**Background**

A rental firm places laboratory instruments with clinics and iodine screening programmes. It needs an automatic bench analyzer for iodine in urine: a machine that pipettes urine and reagent into cuvettes and reads their colour at 630 nm. Units move between sites, are run by changing staff and often come back dirty.

**Goals**

- Run at least 28 samples and standards in one load, with up to two reagents, unattended.
- Dose 50 µl of sample and 200 µl of reagent within 2 %.
- Let nothing that one sample has wetted touch the next.
- On site, give access to the dosing parts that wear without tools, and to valves and electronics with hand tools, leaving the main covers in place.
- Cost no more than €2,500 to build, at 300 units a year.

**Constraints**

- Bench space: 450 mm wide, 500 mm deep including the mains cord, 550 mm high. Mass: at most 20 kg.
- Supply: 220 V, 50 Hz, 50 W. Control: the laboratory's computer, over RS-232.
- Consumables are those the clinics stock: tubes 10 x 40 mm holding 2 ml, semi-micro cuvettes 11.8 x 10.3 mm and 34 mm deep (cell 10 mm along the light, 4 mm across), and universal 250 µl pipette tips with a 5.5 mm mouth. Tubes and cuvettes have a rim to hang by. A tip takes up to 40 N to seat and 20 N to pull off.
- Rooms are at 15 to 30 °C. Spills on the working surface must not reach mains parts or drives.
- IEC 61010-1 applies. Moving parts may press on a person with at most 150 N and 50 N/cm².
- The maker is a mid-sized instrument builder with machining, sheet work, painting and assembly in house. Suppliers offer moulding, casting, printing, forming, springs, plating and circuit boards.

The designer's answer:

**What one load needs**

28 doses of 200 µl are 5.6 ml of each reagent. Three 2 ml tubes would leave only 0.4 ml over, so each reagent gets four. That makes 36 tube places, 28 cuvettes, and 30 tips if each reagent keeps one tip. The largest working force on the arm is the 40 N that seats a tip.

**A ring and a swinging arm, not a gantry**

Racks under an X-Y gantry would fit the bench space. But a gantry needs two horizontal axes and a lift, plus a fourth axis to bring cuvettes and reader together, and its rails hang over open urine. An arm that lifts and swings beside a carousel has three axes, and the carousel also carries the cuvettes through the reader.

The carousel has three rings of 40 places: cuvettes at R96, tubes at R74, tips at R61.5. With a 20:100 belt, one place is 9°, or exactly 25 full motor steps; 36 places would not divide evenly. 40 places hold 32 samples and eight reagent tubes. The shaft stands 163 mm from the carousel's axis and the probes 102 mm from the shaft, so one swing reaches all three rings and a waste chute behind the shaft.

**Two probes, two syringes**

One 250 µl syringe with a 30 mm stroke could do everything, but 50 µl is then only 6 mm. A nut backlash of 0.1 mm would cost 1.7 % of the 2 % allowed. A separate 100 µl syringe moves 15 mm for the same dose and loses 0.7 %. The reagent's 200 µl is 24 mm in the larger one.

Each syringe has its own valve and probe. The lines stand full of water, and sample and reagent enter only the tips. The acetal sliders run on two 6 mm rods each, driven by lead-screw steppers.

**Seating a tip at 40 N**

Both probes hang on one yoke under one spring. Its rate is Gd⁴/8D³n = 69,000 x 1.2⁴/(8 x 8.8³ x 4) = 6.6 N/mm. Pressed 4.5 mm it holds 30 N, and after another 1.7 mm it gives 41 N, where an optical switch reports a seated tip. At any other height the same signal means a crash, and the driver board blocks further downward steps. Tips are used from the two ends of one row, so the idle probe is always over an empty place and the full force seats one tip.

The probes are stainless tube lined with a stock capillary, which avoids deep drilling. They slide in nickel-plated brass holders with bare bores, since stainless on stainless would gall.

**Lift, swing and turn**

The lift motor runs at 0.55 A of its 1.7 A, so it gives 0.42 x 0.55/1.7 = 0.136 N m. On a screw of 8 mm lead at 66 % efficiency that is 2π x 0.136/0.008 x 0.66 = 70 N, enough for the 40 N. A freshly greased screw may give 80 N. With about 10 N of moving weight, the worst push at a probe is 90 N.

- **Shaft:** 304 stainless, 10 mm with a 6 mm bore. At the 9.6 mm circlip groove, 90 x 102/73.6 = 125 MPa, against a proof stress of 190 MPa.
- **Arm plate:** 6061, 6 mm thick at the root and 3 mm at the head. At 3 mm throughout, the root would see 90 x 92/29.4 = 282 MPa, above yield. At 6 mm it sees 70 MPa. The worst place is then the first switch hole in the thin part, with 90 x 29.4/24.9 = 106 MPa.
- **Swing bearings:** 90 x 102/16.5 = 556 N each, even without help from the bronze bush above. That is within a 6900's static rating of about 1,270 N.
- **Lift guides:** two 8 mm rods with 45 mm ball bushes. With the arm to the rear, 90 x 144/45/2 = 144 N a bush, against 431 N. The real couple is shorter than 45 mm, so this goes on test.

The swing motor gives 0.26 x 1.15/1.3 x 4 = 0.92 N m. Bringing about 0.27 kg at 102 mm to 150°/s in 0.1 s takes 0.07 N m. The carousel has 0.42 x 1.0/1.7 x 5 = 1.2 N m and needs about 0.1 N m for the same start to 90°/s. Its two 6002 bearings are 41 mm apart and see 90 x 96/41 = 211 N.

**Reading a quarter of a millilitre**

250 µl in a 10 x 4 mm cell stands 6.25 mm high. The 2 mm beam is centred 3 mm over the cell's floor, so 2.25 mm of liquid covers it. A black anodised block straddles the cuvette ring below the disk, with a 630 nm LED on one side and the detector board on the other. Heating the carousel would eat into the 50 W. Standards run in the same load instead, and a thermometer sits at the reader.

**Covers without moulds**

A mould set at an assumed €60,000 would add €200 to each of the first year's 300 units. The base shell, tower and hanging box are therefore cut from flame-retardant ABS sheet, bent hot, cemented and painted. This limits them to single-direction bends and flat sides. The guard, arm cover, chute and reader hood have shapes that sheet can't take, and are printed in PA12.

The chassis is a milled 10 mm 6061 base plate of about 3.2 kg. In steel it would weigh 9.2 kg and break the 20 kg limit. Shafts and posts are turned; brackets and panels are laser-cut and bent. Motors, belts, bearings, syringes, valves and the 24 V supply are catalogue parts.

**Liquids below, mains aside**

A formed pan under the carousel has raised lips round spindle and reader, and drains by hose into the waste box. A curb 8 mm above the deck keeps spills out of the tower. A steel partition separates the waste box from drives and mains, and the mains wires run in their own clipped sleeves.

Both tubes and the probe switch's lead pass through the hollow shaft and hang below it in one free loop. The carriage's leads hang in a second.

**Building and reaching it**

The carousel drive, arm drive and tower frame are built aside and screwed to the base plate. The shell drops over them, then arm, pumps, tower cover, carousel and hanging box follow. The box hangs on two thumb screws and bares both syringes, whose plungers are held by knurled screws too. Behind a rear door with four screws lie the valves and main board; the driver board is behind the lower rear panel.

**Check against the brief**

- Load: met, 32 samples and standards with two reagents.
- Doses: to be tested; one full step is 0.03 µl of sample or 0.08 µl of reagent.
- Carry-over: between samples met by layout, since each has its own tip and cuvette; to be confirmed by test. A reagent's tip serves every cuvette and stays clean if it doses before the sample. For a reagent that must follow the sample, a safe dosing height has to be worked out.
- Access: met for the valves and the two large boards. The syringes come off by hand, as their plunger screws are knurled; cap screws would take a hex key. Pushing the tube back on by feel, above the head plate, is to be tried. One of the carousel's two switches lies over the hatch's window, but the other has its screws 14.5 mm behind the window's edge; if a driver can't reach them, window and hatch must grow. Missed for the detector board, whose screws lie under the drip pan, and for the lift's and swing's home switches: for these the base's shell must come off. The shell needs a screwed cover beside the arm drive, but the swing switch's lead moves 2 mm behind that wall, and blocks for the screws would catch it as the shell drops on. How to fasten the cover, and how the board can come out past the pan, have to be worked out.
- Cost: not shown against €2,500. Bent sheet, printed small covers and catalogue drives serve it and suit 300 a year, but all parts, with hood and switches, have to be priced before release.
- Space: met without the hood, 406 mm wide over the mains rocker, 474 mm high, and 416 mm deep to the bottle rack or about 445 mm to the cord's bend. To be checked with the hood, shut and open.
- Mass: estimated at 18 kg dry without the hood, to be weighed with it.
- Supply: built for 220 V; the 50 W is to be measured. Motors drop to half current at rest.
- RS-232: socket and lead are drawn; the link is to be tested.
- Consumables: met, with 10.3 mm holes for the tubes, 12 x 10.5 mm windows for the cuvettes and a probe seat of 5.25 to 5.6 mm for the tips.
- Cleaning: the carousel comes off by three screws, after hanging box and guard, and bares the pan. Whether paint and ABS stand the clinics' disinfectants is to be tested.
- Tip forces: seating isn't shown, as 41 N against 40 N leaves no room for the spring's tolerance. The spring must be ordered to a least load at the trip point, or the switch set to trip later, and then tested. Pulling off has about 60 N against 20 N.
- Room temperature: to be tested.
- Spills: not shown. The deck has no rim, so liquid can run down the right wall to vents and mains rocker, and the bush over the arm drive stands only 2 mm high. The deck's opening over the chute has no rim either, and its front edge lies 4 mm ahead of the chute's mouth, so liquid can run onto the arm drive. The deck and this opening need rims, the bush a higher one and the rocker a seal before the spill test.
- IEC 61010-1: force is met by calculation, at 90 N for the arm. A pump with the hanging box off, rated like the swing motor and with a freshly greased screw at 46 % efficiency, would give 202 N at 0.7 A. The pumps are therefore set to 0.45 A, which gives 2π x 0.26 x 0.45/1.3/0.002 x 0.46 = 130 N; that they lose no steps at this current is to be shown in the dose test. Pressure is missed: the switch trips at 41 N in the spring, or about 45 N at the probe with the guides' friction, and 45 N on the 3 mm nose is about 640 N/cm². A pump's 130 N on the 8 mm button of its plunger is over 250 N/cm². The arm works in the open, so a clear hood must close over deck and hanging box, with a switch that stops every motor but leaves the lift its holding current. The waste box needs such a switch too, since with the box out a hand can reach up the chute to the probes. Hood and switches add mass and cost. Earth and insulation are to be tested.

Four other weak spots remain. The collar comes within 12.5 mm of the deck bush, where a finger can be caught; the hood must cover this too. There is no stop button; the mains rocker cuts everything, and opening the hood will stop all motion. The lift has no brake, so the arm must be secured for transport, by a lock still to be drawn; if a test shows that it sinks without power, it needs one, since 10 N on the nose is still about 140 N/cm². The waste box pulls out to the rear, so a unit against a wall must be moved to empty it; the rental firm has to be asked whether its clinics can do that.

Open points, not yet in the model that follows:

- The hood, both switches and the test for a sinking arm hold up release.
- So do the pricing and the other changes, tests and questions named above.

design.py (build123d, millimetres) builds the pieces and their assembly, and ends with product, the parts list, where each made piece names the folder of its shop programs. Its other words: bodies: what moves as one, the first standing still; joins: how the copies of a body hold; joints: a tree, each at 0 in the pose drawn; stops: copies that meet at the end of a range; couples: gears, screws, belts and cables; springs: their two ends; cables: drawn only; order: each copy with the way it comes from, and how far; show: about six seconds of the product at work; carries: the load of its use; yearly: how many are made in a year; spec: the ratings, loads, sizes and flows of such a product; drives: what moves each axis; tools: tool points with their payload; tolerances: datums, sizes and fits that matter, by piece. Part 1 of 4:

FILE: design.py
"""Automatic urine iodine analyzer: a pipetting arm that lifts and swings, a carousel, two syringe pumps and a 630 nm reader."""
import math

from build123d import *


LOW = (Align.CENTER, Align.CENTER, Align.MIN)
HIGH = (Align.CENTER, Align.CENTER, Align.MAX)
PITCH = {3: 0.5, 4: 0.7, 6: 1.0}  # ISO metric coarse threads
TAP_DRILL = {3: 2.5, 4: 3.3, 6: 5.0}
CLEAR = {2.5: 2.9, 3: 3.4, 4: 4.5}
LEAD_IN, SINK_D = 0.4, 6.72  # countersink for ISO 10642 M3
CLINCH_HOLE, CLINCH_SHANK = 5.4, 0.9  # self-clinching nut M4
DOWEL, DOWEL_PRESS, DOWEL_SLIP = 4, 3.97, 4.03  # ISO 2338 m6, and its reamers
FLAT_DEPTH, FLAT_MARGIN = 0.5, 0.5  # a flat for a set screw is this much wider than the screw


def tan(degrees):
    return math.tan(math.radians(degrees))


def polar(r, degrees):
    return r * math.cos(math.radians(degrees)), r * math.sin(math.radians(degrees))


def pair(x, *ys):
    """Places mirrored about x = 0."""
    return [(side * x, y) for y in ys for side in (-1, 1)]


def ring(r, count, start=0):
    return [polar(r, start + 360 * k / count) for k in range(count)]


def shifted(origin, places):
    return [(origin[0] + x, origin[1] + y) for x, y in places]


def belt_span(teeth, small, large):
    """Distance between the axes of two pulleys under an endless GT2 belt."""
    r1, r2, span = small / math.pi, large / math.pi, teeth / 2
    for _ in range(12):
        a = math.asin((r2 - r1) / span)
        span += (2 * teeth - 2 * span * math.cos(a) - r1 * (math.pi - 2 * a) - r2 * (math.pi + 2 * a)) / 2
    return span


# Base shell: a wall of hot-bent sheet under a routed deck, cemented together, filled and painted
WIDTH, DEPTH, SKIRT, DECK = 400, 364, 8, 215  # plan; heights over the bench
WALL, CORNER_R, DECK_R = 3, 66, 8
DECK_T, DECK_RIM, LAP_PLAY = 12, 7, 0.1  # the deck's rim reaches down inside the wall
CAROUSEL, WELL_R, WELL_DEPTH, LEDGE_R, LEDGE_T = (24, -54), 118.5, 3.5, 110.5, 3
SHAFT = (-138, -40)
DECK_POCKET = (-186, -98), (-116, 86), 9  # over the arm drive the deck is as thin as the wall
MOUTH, MOUTH_W, MOUTH_L, MOUTH_R = (-136.5, 53), 51, 42, 8
VENT, VENT_PITCH, VENT_D, VENT_ROWS = (-47, 121), 6, 3, (5, 8, 9, 10, 11, 10, 11, 10, 9, 8, 5)  # y, z
FAN, FAN_T, FAN_PITCH = 70, 15, 61.5
SWITCH, SWITCH_CUT = (123, 47), (24, 20)  # y, z
BUSH_D, BUSH_FLANGE, BUSH_T, BUSH_BORE = 14, 20, 2, 11
BUSH_L, BUSH_SEAT, BUSH_NECK, BUSH_BARB = 6, 13.95, WALL + 0.2, 14.6
NOTCH_W, NOTCH_Y, CURB_T, CURB_H = 181, 68.5, 2, 8  # the deck is open under the tower, inside a curb that keeps spills out
BLOCK, BLOCK_Y = (11, 18, 11), (-106, 160)
BLOCK_X = WIDTH / 2 - WALL - BLOCK[0] / 2
INSERT_D, INSERT_L = 5, 8

# Tower cover: a hot-bent band between two routed sides, cemented likewise
TOWER_W, TOWER_TOP, TOWER_BACK, SIDE_T, SIDE_R = 192, 474, 180, 5, 4
TOWER_WALL, BOX_WALL = 3, 2  # each is bent with an inside radius of its thickness
COLUMN_FRONT, HEAD_FRONT, HEAD_UNDER = 60, -55, 388.5
BOX_W, BOX_FRONT, BOX_UNDER, ARCH_R, ARCH_FOOT = 91, -43, 283, 105, 217.5
BOX_WINDOW, BOX_SILL = 85, 288  # the pumps pass through here
BOX_GAP, BOX_SCREWS, BOX_HOLE, BOX_SPACER_D = 0.5, pair(12, 7), 4, 10  # the box hangs on two thumb screws and comes off for the syringes
BOX_TOP = HEAD_UNDER - BOX_GAP
TOWER_SCREWS = pair(52, 235, 372)  # x from the tower's middle, z

# Guard
GUARD_ARC, GUARD_IN, GUARD_OUT, GUARD_FLANGE, GUARD_H, GUARD_GAP, GUARD_WALL = 60, 85.5, 121, 129, 26, 7, 2.8
GUARD_SCREWS = [polar(125, a) for a in (-20, 20)]
PILOT_D = 2.3  # for thread-forming screws of 2.9

# Chassis
FLOOR, FLOOR_T, FLOOR_BACK, FLOOR_GAP = 18, 10, 178, 0.7
FEET, FOOT_SEAT = pair(175, -118) + pair(160, 150), 2.8
ACCESS_D = 7  # a key reaches the motors' screws from below, to tighten their belts
FLOOR_WINDOWS = [((-158, -118), (-118, -16), 8), ((-158, -80), (-56, -16), 8), ((-48, 70), (-118, -16), 8)]  # under the arm's belts, its loop and the carousel's belt: x, y, corner
HATCH, HATCH_T, HATCH_SCREWS, HATCH_RELIEF = ((-162, 89), (-124, -9), 6), 1.5, [(-100, -116), (-70, -18), (78, -116), (78, -18)], 10
FLOOR_CLIP, BUNDLE_D, LEAD_D, CLIP_T, CLIP_REACH = (-80, 14), 7, 3, 1.2, 8  # the screw of a P-clip lies this far outside its bundle
ROCKER_CLIP, SUPPLY_CLIP, PANEL_CLIP = (147, 140), (166, 92), (172, 130)  # the mains sleeves: x, y over the base plate; x, z on the rear panel
LEADS_D, LEADS_X, CARRIAGE_CLIP_Z, PARTITION_CLIP_Z = 2 * LEAD_D, -52, 140, 105  # the carriage's two leads hang as a U between two clips; x from the shaft
TIE_Z, TIE_SPREAD = 75, 24  # a tie holds the fixed leads on a drive post, clear of that U: height, degrees between them
BUNDLE_REACH, LEADS_REACH = BUNDLE_D / 2 + CLIP_REACH, LEADS_D / 2 + CLIP_REACH
PLATE_T, PANEL_T = 8, 2
POST_D, SPIGOT_D, SPIGOT_L, SPIGOT_PLAY = 12, 8, 2.5, 0.1
WASTE_X, WASTE_W, WASTE_L, WASTE_H, WASTE_WALL, TRACK = -137, 80, 141, 106, 2, 2
FACE_W, FACE_Z, FACE_T, FACE_PULL, MAGNET_D, MAGNET_PLAY, MAGNET_Z = 90, (-5, 134), 3, 18, 10, 0.3, 116  # heights over the waste box's underside
PARTITION, PARTITION_T, PARTITION_FOOT, PARTITION_FOOT_Y, PARTITION_SCREWS = (-92, 30.5), 2, 17, (56, 172), [(-82, 68), (-82, 160)]  # its outer corner
PARTITION_TOP = DECK - DECK_T - 1.5
HOSE_D, HOSE_HOLE, DRAIN_WAY, WATER_WAY = 8, 12, (85, 140), (-46, 441)  # ways: y, z in the partition; x, z in the service door
BOTTLE_D, BOTTLE_H, BOTTLE_Z, BOTTLE_OFF, RACK_W, RACK_H, RACK_L, RACK_T, RACK_CORNER, RACK_SCREWS = 40, 95, 290, 28.5, 52, 64, 54, 1.5, 12, pair(14, 32)
SUPPLY, SUPPLY_HOLES = (148, 20), pair(31, -37, 37)
EARTH, MINUS_EARTH, PANEL_EARTH = (135, 105), (97, 40), (145, 100)  # x, y on the base plate; x, z on the rear panel, whose paint is masked there
INLET, INLET_CUT, INLET_PITCH = (152, 60), (27.5, 32), 40  # IEC 60320 C14
DATA, DATA_CUT, DATA_PITCH = (45, 178), (20, 11), 25  # nine-pin D-sub; its back keeps the jack screws' nuts from turning
FLOOR_EDGE_SCREWS = (-188, -80, 125, 186)
FRAME_T, FRAME_R, FRAME_W, FRAME_WINGS, FRAME_FRONT, FRAME_TOP = 2.5, 2.5, 132, 174, 74, 416
FRAME_LIP_Y = (84, 168)
FRAME_SCREWS = pair(79, 96, 156)
FRAME_PANEL_SCREWS, FRAME_DOOR_SCREWS, DOOR_GAP = pair(77, 45, 190), pair(77, 240, 395), 0.5
GROMMET_D, WEB_GROMMETS, SIDE_GROMMET = 30, pair(30, 48) + [(0, 380)], (105, 200)
FAN_CLIPS = [(184, 20, 0), (125, 60, 45)]  # under the deck, away from the mains: x, y, turn
BOARD_W, BOARD_H, BOARD_T, BOARD_OFF, STANDOFF_D = 116, 96, 1.6, 8, 4.2
DRIVER_Z, MAIN_Z = 140, 303
FRAME_VENT, FRAME_VENTS = (56, 7), [(125, DRIVER_Z + 14 * (k - 2.5)) for k in range(6)]
BOARD_HOLES = pair(53, -43, 43)
DRIVER_SOCKETS = {"carousel motor": (4, -16, -41), "swing motor": (4, 8, -41), "lift motor": (4, 32, -41), "fan": (2, -50, 8),
                  "detector and lamp": (6, -33.5, 40), "count": (3, -20, 22), "index": (3, -4, 22), "lift home": (3, 12, 22), "swing home": (3, 28, 22), "probe": (3, 44, 22)}  # poles, x, y
MAIN_SOCKETS = {"reagent motor": (4, -22, 41), "sample motor": (4, 22, 41), "reagent home": (3, -48, 28), "sample home": (3, 48, 28), "serial": (3, -36, -41),
                "reagent valve": (2, -48, 10), "sample valve": (2, 48, 10)}
DRIVER_SUPPLY, SUPPLY_PITCH, SUPPLY_PLUG_H = (-40, -41), 3.96, 16.5  # JST VH
DRIVER_LINK, MAIN_LINK = (10, 40), (10, -40)

# Motors, belts and switches
MOTOR_S, MOTOR_PILOT, MOTOR_HOLES, TENSION = 42.3, 22, pair(15.5, -15.5, 15.5), 2  # NEMA 17
BELT_W, SMALL_TEETH, SWING_TEETH, CAROUSEL_TEETH = 9, 20, 80, 100  # GT2
LIFT_BELT, SWING_BELT, CAROUSEL_BELT = 79, 100, 140
LIFT_SPAN = belt_span(LIFT_BELT, SMALL_TEETH, SMALL_TEETH)
SWING_SPAN = belt_span(SWING_BELT, SMALL_TEETH, SWING_TEETH)
CAROUSEL_SPAN = belt_span(CAROUSEL_BELT, SMALL_TEETH, CAROUSEL_TEETH)
HUB_L, PULLEY_FACE, PULLEY_FLANGE = 7, 10, 1
BELT_DROP = HUB_L + PULLEY_FLANGE + PULLEY_FACE / 2
SWITCH_EARS, DISC_SWITCH_BACK = 9.5, 9.7
FLAG_W, FLAG_H, FLAG_T, FLAG_FOOT, FLAG_HOLES = 16, 10, 1, 11, pair(4.5, 7)  # a flag breaks its beam 2.5 before the end of travel
CODE_T, CODE_SCREWS_AT = 1, (30, 150, 260)  # uneven, so that a code disc fits one way only
FLATS_AT = 220  # the first of two flats a quarter turn apart, on the arm shaft and the spindle

# Arm drive, measured from the shaft
LIFT_RANGE, SWING_RANGE, SWING_OVER, LIFT_LEAD = (-66, 27), (-110, 10), 3, 8
LOWER_Z, UPPER_Z, CARRIAGE_Z = 38, 198, 133  # undersides
SCREW_Y, ROD_D, ROD_SEAT = -42, 8, 5
RODS = pair(24, SCREW_Y)
DRIVE_POSTS, DRIVE_FEET = pair(31, -66, 54), pair(29, -112, -26, 36)
LOWER_X, LOWER_Y, UPPER_X, UPPER_Y = (-38, 38), (-126, 62), (-45, 37.5), (-74, 62)
MOTOR_NOTCH, HUB_RELIEF = (47, 21), (18, 0.7)  # notch: width, front edge; relief: diameter, depth
LOOP_BAY, LOOP_AT = 44, 10  # the bundle from the shaft hangs as a U in this bay of the lower plate: width, direction
SCREW_BEARING = (6, 10.2, 19, 6)  # 626: bore, inner ring, outside, width
SHAFT_BEARING = (10, 13.8, 22, 6)  # 6900
SPINDLE_BEARING = (15, 20.4, 32, 9)  # 6002
SCREW_KEEPERS, SCREW_FLOAT = shifted((0, SCREW_Y), ring(12.3, 2, 45)), 0.5  # the upper bearing floats
CARRIAGE_X, CARRIAGE_Y, CARRIAGE_H, SHELF_W, SHELF_Y, SHELF_T, LIP = (-48, 35), (-55, 23), 24, 44, 68, 6, 1.5
BALL_BUSH_D, BALL_BUSH_L, BALL_BUSH_DROP, BUFFER_H, BUFFER_BORE = 15, 45, 14, 7, 7.8
BALL_BUSH_SEAT = BALL_BUSH_D + 0.02  # room for retaining compound
SHAFT_KEEPERS = pair(13.8, 0)
NUT_HOLE, NUT_SCREW_R = 10.5, 8
GUIDE_BUSH_D = 16
LIFT_SWITCH = (-32, -8)
SWING_BEAM, SWING_DISC, SWING_BLADE, SWING_HUB, SWING_DISC_SCREWS = 33, (28.5, 36), (150, 285), 22, [polar(19, a) for a in CODE_SCREWS_AT]
STOP_R = 32.5
STOP_HALF = math.degrees(math.asin(DOWEL / 2 / STOP_R))
STOP_PINS = [polar(STOP_R, SWING_BLADE[0] + SWING_RANGE[0] - SWING_OVER - STOP_HALF), polar(STOP_R, SWING_BLADE[1] + SWING_RANGE[1] + SWING_OVER + STOP_HALF)]
STRIPPER_Y, STRIPPER_SCREWS, STRIPPER_T = (24, 122), pair(31, 42), 2.5
STRIP_SWINGS, FORK_W, FORK_GAP, FORK_TINES = (7.5, -5.5), 14, 6.6, (2.5, 0)  # sample, reagent; tines: how far they reach past the probe's axis
CHUTE_TOP, CHUTE_END, CHUTE_DEPTH, CHUTE_WALL, CHUTE_FLANGE = ((-26, 29), (76, 116)), ((-24, 27), (86, 114)), 46, 2, 2.5

# Arm
SHAFT_D, SHAFT_BORE, SHAFT_FOOT = 10, 6, CARRIAGE_Z - 20
SHAFT_RUN, SHAFT_HEAD = 9.92, 9.97  # ground smaller where it runs in the guide bush and where the collar sits
ARM_Z, ARM_TURN, ARM_L, ARM_W, ARM_H, ARM_WALL, ARM_PLATE_T = 306.5, -2, 101.9, 24, 24, 2, 3
ARM_ROOT_T, ARM_STEP_Y, ARM_HEAD = 6, 68, 13.4  # the plate is thicker towards the shaft
CROSS_W, CROSS_L, CROSS_H = 39, 20, 31
COLLAR_D, COLLAR_H, COLLAR_SEAT, COLLAR_SCREWS, COLLAR_SCREW_Z = 20, 11, 9, (FLATS_AT, FLATS_AT + 90), -6
COLLAR_RECESS, KEY_AT = (6, 0.8), FLATS_AT + 180  # recess for a screw's head: diameter, depth; a cross pin keys the collar to the shaft
KEY_D, KEY_SLOT, KEY_REACH = 2, 2.04, 3.3
NECK_D, NECK_H, NECK_BORE, NECK_PITCH, COLLAR_PIN, COLLAR_PIN_HOLE = 10, 11.5, 6.5, 0.75, (0, 7.7), 2.2
SHAFT_L = ARM_Z - COLLAR_H + COLLAR_SEAT - SHAFT_FOOT
COVER_SCREWS, PROBE_SWITCH_Y = [(0, 26), (0, 58)], 82
ARM_CLIP, ARM_BUNDLE_D = (5.9, 42), 5  # it holds both tubes and the probe switch's lead
PROBES = pair(9.6, ARM_L)  # pointing at the carousel's axis, the arm has its probes over two tips two places apart
HOLDER_D, HOLDER_DOWN, HOLDER_FLANGE, HOLDER_FLANGE_T = 7.4, 13, 9, 2.5
HOLDER_SEAT, HOLDER_TIGHT, HOLDER_UP, HOLDER_BORE = 7, 0.04, 12.5, 5
PROBE_D, PROBE_DOWN, FLOAT, SAMPLE_NOSE, REAGENT_NOSE = 5.6, 44, 3, 3, 4.2  # noses: diameter at the end
NOSE_L, TIP_SEAT_L, TIP_SEAT_TAPER = 6, 4, 2.5  # the seat is that of a universal pipette tip of 250 microlitres: mouth 5.5, rim 7.5, 51 long
PROBE_TUBE, PROBE_TUBE_BORE, CAPILLARY_D, PROBE_BORE = 6, 2, 1.6, 0.8  # a probe is turned from stock tube 6 x 2 and lined with a stock capillary of 1/16 inch
PIN_D, PIN_PITCH, PIN_L, BARB_D, BARB_L = 4, 0.5, 4, 1.5, 3
SPRING_D, SPRING_WIRE, SPRING_COILS, SPRING_FREE, SPRING_L = 10, 1.2, 4, 17.5, 13  # 6.6 N/mm: 30 N at rest, 41 N where the switch trips after 1.7, 49 N at the stop
SPRING_POST_D, SPRING_GUIDE, SPRING_HEAD, SPRING_POST_THREAD = 5.5, (7, 9), (11, 1.5), 8  # guide and head: diameter, length
YOKE_T, YOKE_W, YOKE_HOLE, YOKE_WAY, YOKE_TAB, YOKE_TAB_W = 1.5, 12, 4.1, 6.2, 6.2, 5

# Carousel
DISK_D, DISK_T, DISK_TOP, PLACES = 225, 6, 219, 40
CUVETTE_R, CUVETTE, CUVETTE_CORNER, SAMPLE_R, SAMPLE_D, TIP_R, TIP_D = 96, (12, 10.5), 1.6, 74, 10.3, 61.5, 6.5  # sample tubes of 10 drop in
WEB_HOLES, WEB_HOLE_D = ring(CUVETTE_R, 8, 3.5 * 360 / PLACES), 2  # one after every fifth cuvette
DISK_SCREWS, DISK_PLAY = ring(53.5, 4, 81), 0.1
CUP_D, CUP_WALL, CUP_TOP, CUP_HOLE_D, CUP_HOLE_Z, CUP_HOLE_AT = 98, 3, 233, 2, 229, 280
CUP_Z, CUP_FLOOR, CUP_FLANGE_D, CUP_FLANGE_T, CUP_PILOT, CUP_SCREWS = 178, 5, 115, 7, 10, ring(14, 3, 30)
CUP_PIN = (0, 14)

# Carousel drive, drip pan and reader, measured from the carousel's axis
TABLE_Z, TABLE_X, TABLE_W = 104, (-110, 102), 132
TABLE_TOP = TABLE_Z + PLATE_T
LOOP_CLIP_Y = 22.3  # the fixed leg of the arm's bundle is clipped to the plate's left edge
TABLE_POSTS, PAN_POSTS = [(x, y) for x in (-85, 70) for y in (-54, 54)], pair(54, -54, 54)
HOUSING_D, HOUSING_H, HOUSING_SPIGOT, HOUSING_FLANGE, HOUSING_FLANGE_T, HOUSING_LIP, HOUSING_SCREWS = 42, 56, 38, 62, 6, 2, ring(26, 3, 60)
SPINDLE_GAP, SPINDLE_FOOT, SPINDLE_END, SPINDLE_NECK, SPINDLE_FLANGE, SPINDLE_FLANGE_T = 32, 85, 12, 19, 40, 6
SPINDLE_SEAT = SPINDLE_BEARING[0] - 0.02  # the lower bearing slides on it under the wave spring
SPINDLE_SHOULDER = TABLE_Z + HOUSING_LIP + 2 * SPINDLE_BEARING[3] + SPINDLE_GAP
CODE_R, COUNT_BEAM, INDEX_BEAM, CAROUSEL_HUB, CAROUSEL_DISC_SCREWS = 44.5, 42.8, 39, 26, [polar(22, a) for a in CODE_SCREWS_AT]
CODE_SWITCHES = [(COUNT_BEAM, 90), (INDEX_BEAM, 270)]
PAN_Z, PAN_H, PAN_R, PAN_T, PAN_DRAFT, PAN_LIP, PAN_HOLE = 162, 45, 118.5, 1.6, 4, 7, 44
PAN_BOSS, PAN_GUTTER = 5, 1.5  # its screws stand above a spill
PAN_POST_L = PAN_Z + PAN_BOSS - TABLE_TOP
PAN_WINDOW, PAN_CUT = (-112.5, -81.4, 26), 11  # from, to, width; height
DRAIN, DRAIN_D, DRAIN_TURN, DRAIN_DROP, DRAIN_REACH = polar(100, 130), 10, 120, 11, 18
CUVETTE_DEPTH, CUVETTE_FLOOR = 34, 1  # semi-micro cuvettes: the cell is 10 along the beam and 4 across, so 160 microlitres cover the beam and 250 stand 2.2 over it
BEAM_D, BEAM_Z = 2, DISK_TOP - CUVETTE_DEPTH + CUVETTE_FLOOR + 3
READER_X, READER_W, READER_TOP, READER_SLOT, READER_SLOT_Z = (-111.8, -83.7), 24, 199, (-104.2, -87.2), 178  # the slot clears the cuvettes' arc by 2 on each side
READER_SCREWS, READER_PINS = [(-105.5, 0), (-89.5, 0)], [(-97.5, -7), (-97.5, 7)]
READER_POCKETS, READER_POCKET_W, READER_POCKET_T, LAMP_GROOVE, LAMP_GROOVE_W = [(161, 194), (131, 143)], 20, 2.5, (133, 193), 6
DETECTOR_Z, DETECTOR_H, DETECTOR_SCREWS, DETECTOR_SOCKET_Z = 163, 66, pair(7, 150), 137
LAMP_X = READER_X[0] + READER_POCKET_T
HOOD_X, HOOD_W, HOOD_Z, HOOD_ROOF, HOOD_LINING, HOOD_PLAY, HOOD_SCREWS = (-114, -80.5), 31, 171.5, 1.5, 1.2, 0.3, [(-108, -7.5), (-108, 7.5)]  # the sample tubes reach to 79
HOOD_LIP, HOOD_FLARE = 182.5, 2.5  # its trough stays under the cuvettes, and both mouths widen to each side

# Syringe pumps, measured from the tower's middle
HEAD_Y, PUMP_X, PUMP_Y, SYRINGE_Y, PUMP_ROD_X, PUMP_ROD_Y, PUMP_ROD_D = (-16, 172), 22, 25, -5, 13, 17, 6
PUMP_FOOT_Z, PUMP_FOOT_T, PUMP_FOOT_W, PUMP_FOOT_Y, PUMP_SEAT = 293, 6, 81, (2, 34), 2
SLIDER_Z, SLIDER_W, SLIDER_Y, SLIDER_H, SLIDER_STEP_Y, SLIDER_SHELF, STROKE = 328, 37, (-11, 37), 32, 9, 16, 30
PUMP_FLAG_Y, BARREL_L, HEAD_WAY, HEAD_WAY_D = 17.5, 50, (0, 120), 30
PUMP_ROD_PLAY, PUMP_GUIDE, PUMP_ROD_THREAD, ROD_SCREW_SUNK = 0.04, 6.02, 9, 0.3
PUMP_STOP_D, PUMP_STOP_BORE = 7.5, 5.9  # sleeves on the rods stop a slider 1 before its plunger meets the glass or its flag the switch
VALVES, VALVE_HOLES = pair(52, 126), pair(14, 0)  # just inside the service door
PUMP_RODS = [(side * PUMP_X + x, y) for side in (-1, 1) for x, y in pair(PUMP_ROD_X, PUMP_ROD_Y)]

PROBE_R = math.hypot(*PROBES[0])
PROBE_ANGLES = [ARM_TURN + math.degrees(math.atan2(y, x)) for x, y in PROBES]
TIP_SWING = math.degrees(math.atan2(CAROUSEL[1] - SHAFT[1], CAROUSEL[0] - SHAFT[0])) - ARM_TURN - 90
FORKS = [Rot(0, 0, angle + swing) * Pos(PROBE_R, 0) * Rot(0, 0, turn) for angle, swing, turn in zip(PROBE_ANGLES, STRIP_SWINGS, (-90, 90))]  # each opens along its x


def swing_to(r):
    """The swing that brings the sample probe over the carousel's ring of radius r."""
    dx, dy = CAROUSEL[0] - SHAFT[0], CAROUSEL[1] - SHAFT[1]
    d = math.hypot(dx, dy)
    return math.degrees(math.atan2(dy, dx) + math.acos((d * d + PROBE_R ** 2 - r * r) / (2 * d * PROBE_R))) - PROBE_ANGLES[0]


def top(z=0):
    return Plane.XY.offset(z)


def under(z=0):
    """A face that looks down; its y runs the other way."""
    return Plane((0, 0, z), x_dir=(1, 0, 0), z_dir=(0, 0, -1))


def on(plane, places):
    """Hole positions on a face; on one that looks down they are still given as seen from above."""
    return Locations(*[plane.location * Pos(x, -y if plane.z_dir.Z < -0.5 else y) for x, y in places])


def bore(plane, places, d, depth, lead_in=0):
    with on(plane, places):
        Cylinder(d / 2, depth, align=HIGH, mode=Mode.SUBTRACT)
        if lead_in:
            Cone(d / 2, d / 2 + lead_in, lead_in, align=HIGH, mode=Mode.SUBTRACT)


def tapped(plane, places, d, depth):
    """Blind tapped holes; the tap drill goes three pitches deeper."""
    bore(plane, places, d, depth)
    bore(plane, places, TAP_DRILL[d], depth + 3 * PITCH[d])


def slab(xs, ys, r=0):
    """A sketch of a rectangle between the given edges."""
    with BuildSketch() as outline:
        with Locations((sum(xs) / 2, sum(ys) / 2)):
            RectangleRounded(xs[1] - xs[0], ys[1] - ys[0], r) if r else Rectangle(xs[1] - xs[0], ys[1] - ys[0])
    return outline.sketch


def rims(part, z, r):
    """The circular edge of radius r at height z."""
    return [e for e in part.edges().filter_by(GeomType.CIRCLE) if abs(e.radius - r) < 1e-4 and abs(e.arc_center.Z - z) < 1e-4]


def motor_seat(at, turn):
    """A sketch of the slots in which a motor slides to tighten its belt."""
    with BuildSketch() as seat:
        with Locations(Location((*at, 0), (0, 0, turn))):
            SlotCenterToCenter(2 * TENSION, MOTOR_PILOT + 0.4)
            with Locations(*MOTOR_HOLES):
                SlotCenterToCenter(2 * TENSION, CLEAR[3])
    return seat.sketch


def disc_switch_holes(beam, angle):
    return [tuple((Rot(0, 0, angle) * Pos(beam + DISC_SWITCH_BACK, y)).position)[:2] for y in (-SWITCH_EARS, SWITCH_EARS)]


def fork_switch_holes(x, y):
    return [(x, y - SWITCH_EARS), (x, y + SWITCH_EARS)]


def angle_section(a, b, t, r):
    """A sketch of a bent angle with its outer corner at the origin and legs a along x, b along y."""
    with BuildSketch() as section:
        Polygon((0, 0), (a, 0), (a, t), (t, t), (t, b), (0, b), align=None)
        fillet(section.vertices().sort_by_distance((0, 0, 0))[0], r + t)
        fillet(section.vertices().sort_by_distance((t, t, 0))[0], r)
    return section.sketch


# ---------------------------------------------------------------- Covers
def right_wall(y, z):
    """The shell's right outer face at a place: x runs to the back, y up, z outward."""
    return Plane((WIDTH / 2, y, z), x_dir=(0, 1, 0), z_dir=(1, 0, 0))


def plan(inset, back=DEPTH / 2):
    """A sketch of the base's outline, so far inside the shell's outer face."""
    with BuildSketch() as outline:
        add(slab((inset - WIDTH / 2, WIDTH / 2 - inset), (inset - DEPTH / 2, back)))
        fillet(outline.vertices().group_by(Axis.Y)[0], CORNER_R - inset)
    return outline.sketch


def channel(width, depth, t):
    """A sketch of a U that is bent with an inside radius of its thickness; its back lies on y = 0."""
    with BuildSketch() as section:
        for inset, mode in ((0, Mode.ADD), (t, Mode.SUBTRACT)):
            add(slab((inset - width / 2, width / 2 - inset), (inset, 2 * depth), 2 * t - inset), mode=mode)
        add(slab((-width, width), (0, depth)), mode=Mode.INTERSECT)
    return section.sketch


GUARD_HOLES = shifted(CAROUSEL, [(-x, -y) for x, y in GUARD_SCREWS])
VENT_HOLES = [((k - (n - 1) / 2) * VENT_PITCH, (row - len(VENT_ROWS) // 2) * VENT_PITCH * math.sqrt(3) / 2) for row, n in enumerate(VENT_ROWS) for k in range(n)]
FAN_HOLES = pair(FAN_PITCH / 2, -FAN_PITCH / 2, FAN_PITCH / 2)
SEAM, DECK_UNDER, SWITCH_WINDOW = DECK - DECK_R, DECK - WELL_DEPTH - LEDGE_T, (SWITCH_CUT[0] + 0.2, SWITCH_CUT[1] + 0.2)


def make_base_shell():
    with BuildPart() as shell:
        with BuildSketch(top(SKIRT)):
            add(plan(0))
            add(plan(WALL), mode=Mode.SUBTRACT)
        extrude(amount=SEAM - SKIRT)
        bore(right_wall(*VENT), VENT_HOLES, VENT_D, WALL)
        bore(right_wall(*VENT), FAN_HOLES, CLEAR[2.5], WALL)
        with BuildSketch(right_wall(*SWITCH)):
            Rectangle(*SWITCH_WINDOW)
        extrude(amount=-WALL, mode=Mode.SUBTRACT)
    return shell.part


def deck_hollow():
    with BuildSketch() as hollow:
        add(plan(DECK_RIM, DEPTH / 2 - DECK_RIM))
        fillet(hollow.vertices().group_by(Axis.Y)[-1], DECK_POCKET[2])
    return hollow.sketch


def deck_notch():
    return slab((CAROUSEL[0] - NOTCH_W / 2, CAROUSEL[0] + NOTCH_W / 2), (NOTCH_Y, DEPTH), 2 * CURB_T)


def chute_mouth():
    return slab((MOUTH[0] - MOUTH_W / 2, MOUTH[0] + MOUTH_W / 2), (MOUTH[1] - MOUTH_L / 2, MOUTH[1] + MOUTH_L / 2), MOUTH_R)


def make_deck():
    with BuildPart() as deck:
        with BuildSketch(top(DECK)):
            add(plan(0))
        extrude(amount=-DECK_T)
        fillet(deck.edges().group_by(Axis.Z)[-1].sort_by(Axis.Y)[:-1], DECK_R)
        with BuildSketch(top(SEAM)):  # lap for the wall
            add(plan(-1))
            add(plan(WALL + LAP_PLAY), mode=Mode.SUBTRACT)
        extrude(amount=-DECK_T, mode=Mode.SUBTRACT)
        for outline, z in ((deck_hollow(), DECK_UNDER), (slab(*DECK_POCKET), DECK - WALL), (deck_notch(), DECK), (chute_mouth(), DECK)):
            with BuildSketch(top(z)):
                add(outline)
            extrude(amount=-DECK_T, mode=Mode.SUBTRACT)
        bore(top(DECK), [CAROUSEL], 2 * WELL_R, WELL_DEPTH)
        bore(top(DECK), [CAROUSEL], 2 * LEDGE_R, DECK - DECK_UNDER)
        bore(top(DECK), GUARD_HOLES, PILOT_D, DECK - DECK_UNDER)
        bore(top(DECK), [SHAFT], BUSH_D, WALL)
    return deck.part


def make_curb():
    with BuildPart() as curb:
        with BuildSketch():
            add(channel(NOTCH_W, TOWER_BACK - NOTCH_Y, CURB_T))
        extrude(amount=DECK + CURB_H - DECK_UNDER)
    return curb.part


def make_shell_block():
    with BuildPart() as block:
        Box(*BLOCK, align=LOW)
        bore(under(), [(0, 0)], INSERT_D, BLOCK[2])
    return block.part


def from_back(y):
    """A face that looks to the front; its x and y are the product's x and z."""
    return Plane.XZ.offset(-y)


def tower_outline(inset=0, beyond=0):
    """A sketch (y, z) of column and head, so far inside their outer faces; it may run on beyond the open back and foot."""
    back, foot, roof, below = TOWER_BACK + beyond, DECK - beyond, TOWER_TOP - inset, HEAD_UNDER + inset
    with BuildSketch() as outline:
        Polygon((COLUMN_FRONT + inset, foot), (back, foot), (back, roof), (HEAD_FRONT + inset, roof), (HEAD_FRONT + inset, below), (COLUMN_FRONT + inset, below), align=None)
        fillet(outline.vertices().group_by(Axis.X)[0], 2 * TOWER_WALL - inset)
        fillet(outline.vertices().sort_by_distance((COLUMN_FRONT, below, 0))[0], TOWER_WALL + inset)
    return outline.sketch


BAND_W, BOX_WINDOW_Y = TOWER_W - 2 * SIDE_T, BOX_FRONT + (BOX_W - BOX_WINDOW) / 2


def make_tower_cover():
    with BuildPart() as cover:
        with BuildSketch(Plane.YZ):
            add(tower_outline())
            add(tower_outline(TOWER_WALL), mode=Mode.SUBTRACT)
        extrude(amount=BAND_W / 2, both=True)
        with BuildSketch(top(BOX_SILL)):
            add(slab((-BOX_WINDOW / 2, BOX_WINDOW / 2), (BOX_WINDOW_Y, COLUMN_FRONT + TOWER_WALL)))
        extrude(amount=HEAD_UNDER + TOWER_WALL - BOX_SILL, mode=Mode.SUBTRACT)
    return cover.part


def make_right_tower_side():
    with BuildPart() as side:
        with BuildSketch():
            add(tower_outline())
        extrude(amount=SIDE_T)
        fillet([e for e in side.edges().group_by(Axis.Z)[-1] if e.center().X < TOWER_BACK - 1 and e.center().Y > DECK + 1], SIDE_R)
    return side.part


def make_left_tower_side():
    return mirror(make_right_tower_side(), about=Plane.YZ)


def box_side():
    """A sketch (y, z) of the hanging box's side, with its arch."""
    with BuildSketch() as side:
        add(slab((BOX_FRONT, COLUMN_FRONT), (BOX_UNDER, BOX_TOP)))
        add(slab((BOX_FRONT + 2 * BOX_WALL, COLUMN_FRONT), (ARCH_FOOT, BOX_UNDER)))
        fillet(side.vertices().sort_by_distance((COLUMN_FRONT, BOX_TOP, 0))[0], TOWER_WALL)
        with Locations((BOX_FRONT + 2 * BOX_WALL, BOX_UNDER - ARCH_R)):
            Circle(ARCH_R, mode=Mode.SUBTRACT)
    return side.sketch


def make_hanging_box():
    with BuildPart() as box:
        with BuildSketch(top(ARCH_FOOT)):
            with Locations((0, BOX_FRONT)):
                add(channel(BOX_W, COLUMN_FRONT - BOX_FRONT, BOX_WALL))
        extrude(amount=BOX_TOP - ARCH_FOOT)
        with BuildSketch(Plane.YZ):
            add(box_side())
        extrude(amount=BOX_W, both=True, mode=Mode.INTERSECT)
    return box.part


def make_box_floor():  # keeps fingers from the pumps and their drips from the carousel
    with BuildPart() as floor:
        with BuildSketch() as outline:
            add(slab((BOX_WALL - BOX_W / 2, BOX_W / 2 - BOX_WALL), (BOX_FRONT + BOX_WALL, COLUMN_FRONT)))
            fillet(outline.vertices().group_by(Axis.Y)[0], BOX_WALL)
        extrude(amount=BOX_WALL)
        bore(top(BOX_WALL), BOX_SCREWS, BOX_HOLE, BOX_WALL)
    return floor.part


BOX_SPACER_L = PUMP_FOOT_Z - BOX_UNDER - BOX_WALL


def make_box_spacer():
    return sleeve(BOX_SPACER_D, BOX_HOLE, BOX_SPACER_L)


def make_guard():
    roof, outside, inside = GUARD_H - GUARD_WALL, GUARD_OUT - GUARD_WALL, GUARD_IN + GUARD_WALL
    with BuildPart() as guard:
        with BuildSketch(Plane.XZ.rotated((0, 0, -GUARD_ARC / 2))) as section:
            Polygon((outside, 0), (GUARD_FLANGE, 0), (GUARD_FLANGE, GUARD_WALL), (GUARD_OUT, GUARD_WALL), (GUARD_OUT, GUARD_H), (GUARD_IN, GUARD_H),
                    (GUARD_IN, GUARD_GAP), (inside, GUARD_GAP), (inside, roof), (outside, roof), align=None)
            fillet(section.vertices().group_by(Axis.Y)[-1], 2.5)
        revolve(axis=Axis.Z, revolution_arc=GUARD_ARC)
        bore(top(GUARD_WALL), GUARD_SCREWS, CLEAR[3], GUARD_WALL)
    return guard.part


def make_deck_bush():
    with BuildPart() as bush:
        Cylinder(BUSH_FLANGE / 2, BUSH_T / 4, align=LOW)
        with Locations((0, 0, BUSH_T)):
            Cone(BUSH_FLANGE / 2, BUSH_BORE / 2 + 0.5, BUSH_T * 3 / 4, align=HIGH)
        Cylinder(BUSH_SEAT / 2, BUSH_L, align=HIGH)
        with Locations((0, 0, -BUSH_NECK)):
            Cylinder(BUSH_BARB / 2, BUSH_L - BUSH_NECK, align=HIGH)
        Hole(BUSH_BORE / 2)
        chamfer(rims(bush, -BUSH_L, BUSH_BARB / 2), 0.7)
    return bush.part


def make_waste_box():  # its rear end lies on y = 0
    with BuildPart() as box:
        with BuildSketch(Plane.XZ):
            add(channel(WASTE_W, WASTE_H, WASTE_WALL))
        extrude(amount=WASTE_L - WASTE_WALL)
    return box.part


def make_waste_box_end():
    with BuildPart() as end:
        with BuildSketch() as outline:
            add(slab((-WASTE_W / 2, WASTE_W / 2), (0, WASTE_H)))
            fillet(outline.vertices().group_by(Axis.Y)[0], 2 * WASTE_WALL)
        extrude(amount=WASTE_WALL)
    return end.part


def make_waste_box_face():  # larger than the rear panel's opening, so that the box goes in one way only
    with BuildPart() as face:
        with BuildSketch(Plane((0, FACE_Z[1], 0), x_dir=(0, -1, 0), z_dir=(-1, 0, 0))):
            add(angle_section(FACE_Z[1] - FACE_Z[0], FACE_PULL, FACE_T, FACE_T))
        extrude(amount=FACE_W / 2, both=True)
        bore(top(FACE_T), [(0, MAGNET_Z)], MAGNET_D + MAGNET_PLAY, FACE_T)
    return face.part


def arm_body(inset):
    with BuildPart() as body:
        with BuildSketch():
            with Locations((0, ARM_L / 2 - 2)):
                SlotCenterToCenter(ARM_L - 4, ARM_W - 2 * inset, rotation=90)
            add(slab((-ARM_W, ARM_W), (-ARM_W, ARM_L)), mode=Mode.INTERSECT)
        extrude(amount=ARM_H - inset)
        if not inset:
            fillet(body.faces().sort_by(Axis.Z)[-1].edges().sort_by(Axis.Y)[:-1], 1)
        with BuildPart() as cross:
            with BuildSketch():
                with Locations((0, ARM_L)):
                    SlotOverall(CROSS_W - 2 * inset, CROSS_L - 2 * inset)
            extrude(amount=CROSS_H - inset)
            if not inset:
                fillet(cross.edges().group_by(Axis.Z)[-1], 1)
    return body.part


def make_arm_cover():
    with BuildPart() as cover:
        add(arm_body(0))
        add(arm_body(ARM_WALL), mode=Mode.SUBTRACT)
        with on(top(ARM_ROOT_T), COVER_SCREWS):
            Cylinder(3, ARM_H - ARM_ROOT_T - 1, align=LOW)
        bore(under(ARM_ROOT_T), COVER_SCREWS, PILOT_D, 10)
    return cover.part


# ---------------------------------------------------------------- Chassis
FLOOR_POSTS = shifted(SHAFT, DRIVE_FEET) + shifted(CAROUSEL, TABLE_POSTS)
FLOOR_BOLTS = shifted((CAROUSEL[0], 0), FRAME_SCREWS) + pair(BLOCK_X, *BLOCK_Y)
CLIP_POST = (SUPPLY_CLIP[0] + BUNDLE_REACH, SUPPLY_CLIP[1])
FLOOR_TAPPED = FEET + PARTITION_SCREWS + HATCH_SCREWS + [EARTH, MINUS_EARTH, CLIP_POST] + shifted((0, BUNDLE_REACH), [FLOOR_CLIP, ROCKER_CLIP])
FLOOR_ACCESS = shifted(SHAFT, shifted((0, SCREW_Y - LIFT_SPAN), MOTOR_HOLES)) + shifted(CAROUSEL, shifted((CAROUSEL_SPAN, 0), MOTOR_HOLES))
FLOOR_EDGE = Plane((0, FLOOR_BACK, FLOOR_T / 2), x_dir=(1, 0, 0), z_dir=(0, 1, 0))
TRACK_OUTLINE = (WASTE_X - WASTE_W / 2 - 0.5, WASTE_X + WASTE_W / 2 + 0.5), (FLOOR_BACK + PANEL_T - WASTE_L - 6, FLOOR_BACK + 15), 8


def post_seats(plane, places, thick):
    bore(plane, places, CLEAR[4], thick)
    bore(plane, places, SPIGOT_D, SPIGOT_L + 0.5, LEAD_IN)


def make_base_plate():
    with BuildPart() as plate:
        with BuildSketch():
            add(plan(WALL + FLOOR_GAP, FLOOR_BACK))
        extrude(amount=FLOOR_T)
        with BuildSketch(top(FLOOR_T)):
            add(slab(*TRACK_OUTLINE))
        extrude(amount=-TRACK, mode=Mode.SUBTRACT)
        with BuildSketch():
            for window in FLOOR_WINDOWS:
                add(slab(*window))
        extrude(amount=FLOOR_T, mode=Mode.SUBTRACT)
        post_seats(top(FLOOR_T), FLOOR_POSTS, FLOOR_T)
        bore(top(FLOOR_T), FLOOR_BOLTS, CLEAR[4], FLOOR_T)
        bore(top(FLOOR_T), shifted(SUPPLY, SUPPLY_HOLES), CLEAR[3], FLOOR_T)
        bore(top(FLOOR_T), FLOOR_TAPPED, 4, FLOOR_T)
        bore(top(FLOOR_T), FLOOR_ACCESS, ACCESS_D, FLOOR_T)
        tapped(FLOOR_EDGE, [(x, 0) for x in FLOOR_EDGE_SCREWS], 4, 10)
    return plate.part


def make_hatch():
    """Closes the base plate's windows from below."""
    (left, right), (front, back), _ = HATCH
    with BuildPart() as hatch:
        with BuildSketch():
            add(slab(*HATCH))
        extrude(amount=HATCH_T)
        bore(top(HATCH_T), HATCH_SCREWS, CLEAR[4] + 0.5, HATCH_T)
        bore(top(HATCH_T), [(x, y) for x, y in FLOOR_POSTS if left < x < right and front < y < back], HATCH_RELIEF, HATCH_T)
    return hatch.part


FRAME_WING_SCREWS = FRAME_PANEL_SCREWS + FRAME_DOOR_SCREWS


def make_tower_frame():
    half, wing, t, r = FRAME_W / 2, FRAME_WINGS / 2, FRAME_T, FRAME_R
    with BuildPart() as frame:
        with BuildSketch(top(FLOOR + r + t)) as hat:
            Polygon((0, FRAME_FRONT), (half, FRAME_FRONT), (half, FLOOR_BACK - t), (wing, FLOOR_BACK - t), (wing, FLOOR_BACK), (half - t, FLOOR_BACK), (half - t, FRAME_FRONT + t), (0, FRAME_FRONT + t), align=None)
            for corner, radius in (((half, FRAME_FRONT), r + t), ((half - t, FRAME_FRONT + t), r), ((half, FLOOR_BACK - t), r), ((half - t, FLOOR_BACK), r + t)):
                fillet(hat.vertices().sort_by_distance((*corner, 0))[0], radius)
        extrude(amount=FRAME_TOP - FLOOR - 2 * (r + t))
        for z, y, way in ((FLOOR, FRAME_LIP_Y[1], -1), (FRAME_TOP, FRAME_LIP_Y[0], 1)):  # foot and top lips
            with BuildSketch(Plane((half - t, y, z), x_dir=(1, 0, 0), z_dir=(0, way, 0))):
                add(angle_section(wing - half + t, r + t + 1, t, r))
            extrude(amount=FRAME_LIP_Y[1] - FRAME_LIP_Y[0])
        with BuildSketch(Plane.YZ.offset(half)):  # air for the driver board
            with Locations(*FRAME_VENTS):
                SlotOverall(*FRAME_VENT)
        extrude(amount=-t, mode=Mode.SUBTRACT)
        mirror(about=Plane.YZ)
        for z in (FLOOR + t, FRAME_TOP):
            bore(top(z), FRAME_SCREWS, CLINCH_HOLE, t)
        bore(from_back(FLOOR_BACK - t), FRAME_WING_SCREWS, CLINCH_HOLE, t)
        web = from_back(FRAME_FRONT)
        bore(web, TOWER_SCREWS, CLEAR[4] + 0.5, t)
        bore(web, WEB_GROMMETS, GROMMET_D, t)
        bore(web, shifted((0, DRIVER_Z), BOARD_HOLES) + shifted((0, MAIN_Z), BOARD_HOLES), STANDOFF_D, t)
        bore(Plane.YZ.offset(half), [SIDE_GROMMET], GROMMET_D, t)
    return frame.part


PARTITION_LEGS = PARTITION[0] + WIDTH / 2 - WALL - 1, FLOOR_BACK - 0.5 - PARTITION[1]  # front wall, side wall
PARTITION_NUT = SHAFT[0] + LEADS_X + LEADS_REACH, PARTITION_CLIP_Z


def make_partition():
    """Walls the waste box off from the drives and the mains."""
    (x, y), t = PARTITION, PARTITION_T
    with BuildPart() as partition:
        with BuildSketch(Plane((x, y, PARTITION_TOP), x_dir=(-1, 0, 0), z_dir=(0, 0, -1))):
            add(angle_section(*PARTITION_LEGS, t, t))
        extrude(amount=PARTITION_TOP - FLOOR - 2 * t)
        with BuildSketch(Plane((x - t, PARTITION_FOOT_Y[1], FLOOR), x_dir=(1, 0, 0), z_dir=(0, -1, 0))):
            add(angle_section(PARTITION_FOOT + t, 2 * t + 1, t, t))
        extrude(amount=PARTITION_FOOT_Y[1] - PARTITION_FOOT_Y[0])
        bore(top(FLOOR + t), PARTITION_SCREWS, CLEAR[4] + 0.5, t)
        bore(Plane.YZ.offset(x), [DRAIN_WAY], HOSE_HOLE, t)
        bore(from_back(y), [PARTITION_NUT], CLINCH_HOLE, t)
    return partition.part


def make_bottle_rack():
    """Its back lies on y = 0 and its shelf on z = 0."""
    with BuildPart() as rack:
        with BuildSketch(Plane((0, 0, RACK_H / 2), x_dir=(0, 0, -1), z_dir=(1, 0, 0))):
            add(channel(RACK_H, RACK_L, RACK_T))
        extrude(amount=RACK_W / 2, both=True)
        fillet(rack.edges().filter_by(Axis.Z).group_by(Axis.Y)[-1], RACK_CORNER)
        bore(top(RACK_H), [(0, BOTTLE_OFF)], BOTTLE_D + 1, RACK_T)
        bore(Plane.XZ, RACK_SCREWS, CLEAR[4], RACK_T)
    return rack.part


RACK_HOLES = shifted((0, BOTTLE_Z), RACK_SCREWS)
PANEL_SCREWS = shifted((CAROUSEL[0], 0), FRAME_PANEL_SCREWS) + [(x, FLOOR - FLOOR_T / 2) for x in FLOOR_EDGE_SCREWS]
DOOR_SCREWS = shifted((CAROUSEL[0], 0), FRAME_DOOR_SCREWS)
INLET_SCREWS, DATA_SCREWS = shifted(INLET, pair(INLET_PITCH / 2, 0)), shifted(DATA, pair(DATA_PITCH / 2, 0))
PANEL_TOP, PANEL_CLIP_BOLT = DECK - DECK_T - FLOOR_GAP, (PANEL_CLIP[0] - BUNDLE_REACH, PANEL_CLIP[1])

def louvres(z):
    """A sketch (x, z) of a row of air slots behind the tower frame."""
    with BuildSketch() as slots:
        with Locations((CAROUSEL[0], z)):
            with GridLocations(9, 0, 12, 1):
                SlotOverall(32, 3.5, rotation=90)
    return slots.sketch


def make_rear_panel():
    """Flat; its x and y are the product's x and z."""
    half = WIDTH / 2 - WALL - FLOOR_GAP
    with BuildPart() as panel:
        with BuildSketch():
            add(slab((-half, half), (SKIRT, PANEL_TOP), 2))
            add(slab((WASTE_X - WASTE_W / 2 - 1, WASTE_X + WASTE_W / 2 + 1), (FLOOR - TRACK - 0.5, FLOOR - TRACK + WASTE_H + 1.5), 2), mode=Mode.SUBTRACT)
            add(louvres(DRIVER_Z), mode=Mode.SUBTRACT)
            with Locations(INLET):
                RectangleRounded(*INLET_CUT, 2, mode=Mode.SUBTRACT)
            with Locations(DATA):
                RectangleRounded(*DATA_CUT, 2, mode=Mode.SUBTRACT)
        extrude(amount=PANEL_T)
        bore(top(PANEL_T), PANEL_SCREWS + [PANEL_CLIP_BOLT], CLEAR[4] + 0.5, PANEL_T)
        bore(top(PANEL_T), INLET_SCREWS + DATA_SCREWS, 3.2, PANEL_T)
        bore(top(PANEL_T), [PANEL_EARTH], 4, PANEL_T)
    return panel.part


def make_service_door():
    """Closes the tower's back, and carries no wire: behind it lie the valves, their tubes, the main board and the tower's screws."""
    gap, mid = FLOOR_GAP, CAROUSEL[0]
    neck, tower, roof = NOTCH_W / 2 - CURB_T - gap, BAND_W / 2 - gap, TOWER_TOP - TOWER_WALL - gap
    with BuildPart() as door:
        with BuildSketch():
            add(slab((mid - neck, mid + neck), (PANEL_TOP + DOOR_GAP, roof), 2))
            add(slab((mid - tower, mid + tower), (DECK + CURB_H + gap, roof), 2))
            add(louvres(FRAME_TOP + 30), mode=Mode.SUBTRACT)
        extrude(amount=PANEL_T)
        bore(top(PANEL_T), DOOR_SCREWS, CLEAR[4] + 0.5, PANEL_T)
        bore(top(PANEL_T), RACK_HOLES, CLINCH_HOLE, PANEL_T)
        bore(top(PANEL_T), [WATER_WAY], HOSE_HOLE, PANEL_T)
    return door.part


def post(length, thread=None):
    """A post with a locating spigot at each end, tapped M4 at both or drilled through."""
    r = (SPIGOT_D - SPIGOT_PLAY) / 2
    with BuildPart() as body:
        Cylinder(POST_D / 2, length, align=LOW)
        with Locations((0, 0, length / 2)):
            Cylinder(r, length + 2 * SPIGOT_L)
        chamfer(rims(body, -SPIGOT_L, r) + rims(body, length + SPIGOT_L, r), LEAD_IN)
        if thread:
            tapped(top(length + SPIGOT_L), [(0, 0)], 4, thread)
            tapped(under(-SPIGOT_L), [(0, 0)], 4, thread)
        else:
            Hole(CLEAR[4] / 2)
    return body.part


POST_THREAD = 12


def make_drive_foot():
    return post(LOWER_Z - FLOOR)


def make_drive_post():
    return post(UPPER_Z - LOWER_Z - PLATE_T, POST_THREAD)


def make_carousel_post():
    return post(TABLE_Z - FLOOR, POST_THREAD)


def sleeve(outside, inside, length):
    with BuildPart() as body:
        Cylinder(outside / 2, length, align=LOW)
        Hole(inside / 2)
    return body.part


def spacer(outside, inside, length):
    with BuildPart() as body:
        add(sleeve(outside, inside, length))
        chamfer(rims(body, 0, outside / 2) + rims(body, length, outside / 2), 0.3)
    return body.part


def make_home_flag():
    with BuildPart() as flag:
        with BuildSketch(Plane.YZ):
            with Locations((-FLAG_T / 2, 0)):
                add(angle_section(FLAG_FOOT + FLAG_T / 2, FLAG_H, FLAG_T, FLAG_T))
        extrude(amount=FLAG_W / 2, both=True)
        bore(top(FLAG_T), FLAG_HOLES, CLEAR[3], FLAG_T)
    return flag.part


# ---------------------------------------------------------------- Arm drive
LIFT_MOTOR, SWING_MOTOR = (0, SCREW_Y - LIFT_SPAN), (0, SWING_SPAN)
CARRIAGE_NUT_SCREWS = pair(NUT_SCREW_R, SCREW_Y)


def loop_bay():
    with BuildSketch() as bay:
        with Locations(polar(LOOP_BAY / 2, LOOP_AT)):
            SlotCenterToCenter(LOOP_BAY, LOOP_BAY, rotation=LOOP_AT)
    return bay.sketch


def make_lower_drive_plate():
    face = top(PLATE_T)
    with BuildPart() as plate:
        with BuildSketch() as outline:
            add(slab(LOWER_X, LOWER_Y))
            fillet(outline.vertices().group_by(Axis.Y)[0], 14)
            fillet(outline.vertices().group_by(Axis.Y)[-1], 5)
            add(loop_bay(), mode=Mode.SUBTRACT)
            fillet([v for v in outline.vertices().group_by(Axis.X)[-1] if abs(v.Y) < LOOP_BAY], 3)
            add(motor_seat(LIFT_MOTOR, 90), mode=Mode.SUBTRACT)
        extrude(amount=PLATE_T)
        post_seats(face, DRIVE_POSTS, PLATE_T)
        bore(face, RODS, ROD_D, ROD_SEAT, LEAD_IN)
        bore(face, [(0, SCREW_Y)], SCREW_BEARING[2], SCREW_BEARING[3], LEAD_IN)
        bore(face, [(0, SCREW_Y)], SCREW_BEARING[2] - 3, PLATE_T)
        bore(under(), [(0, SCREW_Y)], *HUB_RELIEF)
        bore(face, SCREW_KEEPERS, 3, PLATE_T)
        bore(face, DRIVE_FEET, 4, PLATE_T)
        bore(under(), DRIVE_FEET, SPIGOT_D, SPIGOT_L + 0.5, LEAD_IN)
    return plate.part


def make_upper_drive_plate():
    face = under()
    with BuildPart() as plate:
        with BuildSketch():
            add(slab(UPPER_X, UPPER_Y, 5))
            add(slab((-MOTOR_NOTCH[0] / 2, MOTOR_NOTCH[0] / 2), (MOTOR_NOTCH[1], 2 * UPPER_Y[1]), 6.5), mode=Mode.SUBTRACT)  # the swing motor rises into it
        extrude(amount=PLATE_T)
        post_seats(face, DRIVE_POSTS, PLATE_T)
        bore(face, RODS, ROD_D, ROD_SEAT, LEAD_IN)
        bore(face, [(0, SCREW_Y)], SCREW_BEARING[2], SCREW_BEARING[3] + SCREW_FLOAT, LEAD_IN)
        bore(face, [(0, SCREW_Y)], SCREW_BEARING[2] - 3, PLATE_T)
        bore(face, [(0, 0)], GUIDE_BUSH_D, PLATE_T, LEAD_IN)
        bore(face, fork_switch_holes(*LIFT_SWITCH) + STRIPPER_SCREWS + SCREW_KEEPERS, 3, PLATE_T)
    return plate.part


CARRIAGE_BACK = Plane((LEADS_X + LEADS_REACH, CARRIAGE_Y[1], CARRIAGE_CLIP_Z - CARRIAGE_Z), x_dir=(1, 0, 0), z_dir=(0, 1, 0))


def make_carriage():
    face, (left, right), (front, back) = top(CARRIAGE_H), CARRIAGE_X, CARRIAGE_Y
    with BuildPart() as carriage:
        with BuildSketch() as outline:
            Polygon((left, front), (right, front), (right, back), (SHELF_W / 2, back), (SHELF_W / 2, SHELF_Y), (-SHELF_W / 2, SHELF_Y), (-SHELF_W / 2, back), (left, back), align=None)
            fillet([v for v in outline.vertices() if v.Y == back and abs(v.X) == SHELF_W / 2], 6.5)
            fillet([v for v in outline.vertices() if v.Y == SHELF_Y or v.X in CARRIAGE_X], 4)
            add(motor_seat(SWING_MOTOR, 90), mode=Mode.SUBTRACT)
        extrude(amount=CARRIAGE_H)
        with BuildSketch(face):
            add(slab(CARRIAGE_X, (back, SHELF_Y)))
        extrude(amount=SHELF_T - CARRIAGE_H, mode=Mode.SUBTRACT)
        bore(face, [(0, 0)], SHAFT_BEARING[2], CARRIAGE_H - LIP, LEAD_IN)
        bore(face, [(0, 0)], SHAFT_BEARING[2] - 3, CARRIAGE_H)
        bore(face, RODS, BALL_BUSH_SEAT, CARRIAGE_H, LEAD_IN)
        bore(face, [(0, SCREW_Y)], NUT_HOLE, CARRIAGE_H)
        tapped(face, CARRIAGE_NUT_SCREWS + SHAFT_KEEPERS + shifted(LIFT_SWITCH, FLAG_HOLES), 3, 8)
        tapped(CARRIAGE_BACK, [(0, 0)], 4, 9)
        tapped(under(), disc_switch_holes(SWING_BEAM, 180), 3, 7)
        bore(under(), STOP_PINS, DOWEL_PRESS, 8, LEAD_IN)
    return carriage.part


def make_carriage_spacer():
    return spacer(SHAFT_BEARING[2] - 0.1, SHAFT_BEARING[2] - 3, CARRIAGE_H - LIP - 2 * SHAFT_BEARING[3])


SHAFT_GROOVE = CARRIAGE_Z + CARRIAGE_H - SHAFT_FOOT, 9.6, 1.1  # DIN 471 for 10: height, diameter, width
SHAFT_STEPS = [(SHAFT_D, 0, SHAFT_GROOVE[0] + 3), (SHAFT_RUN, SHAFT_GROOVE[0] + 3, SHAFT_L - COLLAR_SEAT), (SHAFT_HEAD, SHAFT_L - COLLAR_SEAT, SHAFT_L)]  # diameter, from, to
KEY_Z = ARM_Z + COLLAR_SCREW_Z - SHAFT_FOOT
SHAFT_FLATS = [(CARRIAGE_Z - 1 - HUB_L / 2 - SHAFT_FOOT, 4), (KEY_Z, 3)]  # height, screw


def flats(d, z, screw_d):
    """Two flats for set screws across a shaft; they face +x and +y."""
    with PolarLocations(d / 2 - FLAT_DEPTH, 2, 0, 180):
        with Locations((0, 0, z)):
            Box(d, d, screw_d + FLAT_MARGIN, align=(Align.MIN, Align.CENTER, Align.CENTER), mode=Mode.SUBTRACT)


def key_slot():
    """A sketch (y, z) of the slot for the collar's cross pin, which runs out at the shaft's top."""
    with BuildSketch() as slot:
        with Locations((0, SHAFT_L)):
            SlotCenterToCenter(2 * (SHAFT_L - KEY_Z) + 1, KEY_SLOT, rotation=90)
    return slot.sketch


def make_arm_shaft():
    z, d, w = SHAFT_GROOVE
    with BuildPart() as shaft:
        for step_d, start, end in SHAFT_STEPS:
            with Locations((0, 0, start)):
                add(sleeve(step_d, SHAFT_BORE, end - start))
        chamfer(shaft.edges().group_by(Axis.Z)[0] + shaft.edges().group_by(Axis.Z)[-1], LEAD_IN)
        with Locations((0, 0, z)):
            add(sleeve(SHAFT_D + 1, d, w), mode=Mode.SUBTRACT)
        for height, screw_d in SHAFT_FLATS:
            flats(SHAFT_D, height, screw_d)
        with BuildSketch(Plane.YZ):
            add(key_slot())
        extrude(amount=-SHAFT_D, mode=Mode.SUBTRACT)
    return shaft.part


def make_swing_code_disc():
    """Its blade is the home flag and meets the stop pins; a slot marks the chute and each ring for the sample probe."""
    (small, large), (start, end) = SWING_DISC, SWING_BLADE
    with BuildPart() as disc:
        with BuildSketch():
            Circle(large)
            Polygon((0, 0), *[polar(2 * large, start + (end - start) * k / 3) for k in range(4)], align=None, mode=Mode.INTERSECT)
            for swing in (0, swing_to(CUVETTE_R), swing_to(SAMPLE_R), TIP_SWING):
                with PolarLocations(large, 1, 180 - swing):
                    Rectangle(10, 1.5, mode=Mode.SUBTRACT)
            Circle(small)
        extrude(amount=CODE_T)
        bore(top(CODE_T), [(0, 0)], SWING_HUB + 0.3, CODE_T)
        bore(top(CODE_T), SWING_DISC_SCREWS, CLEAR[3], CODE_T)
    return disc.part
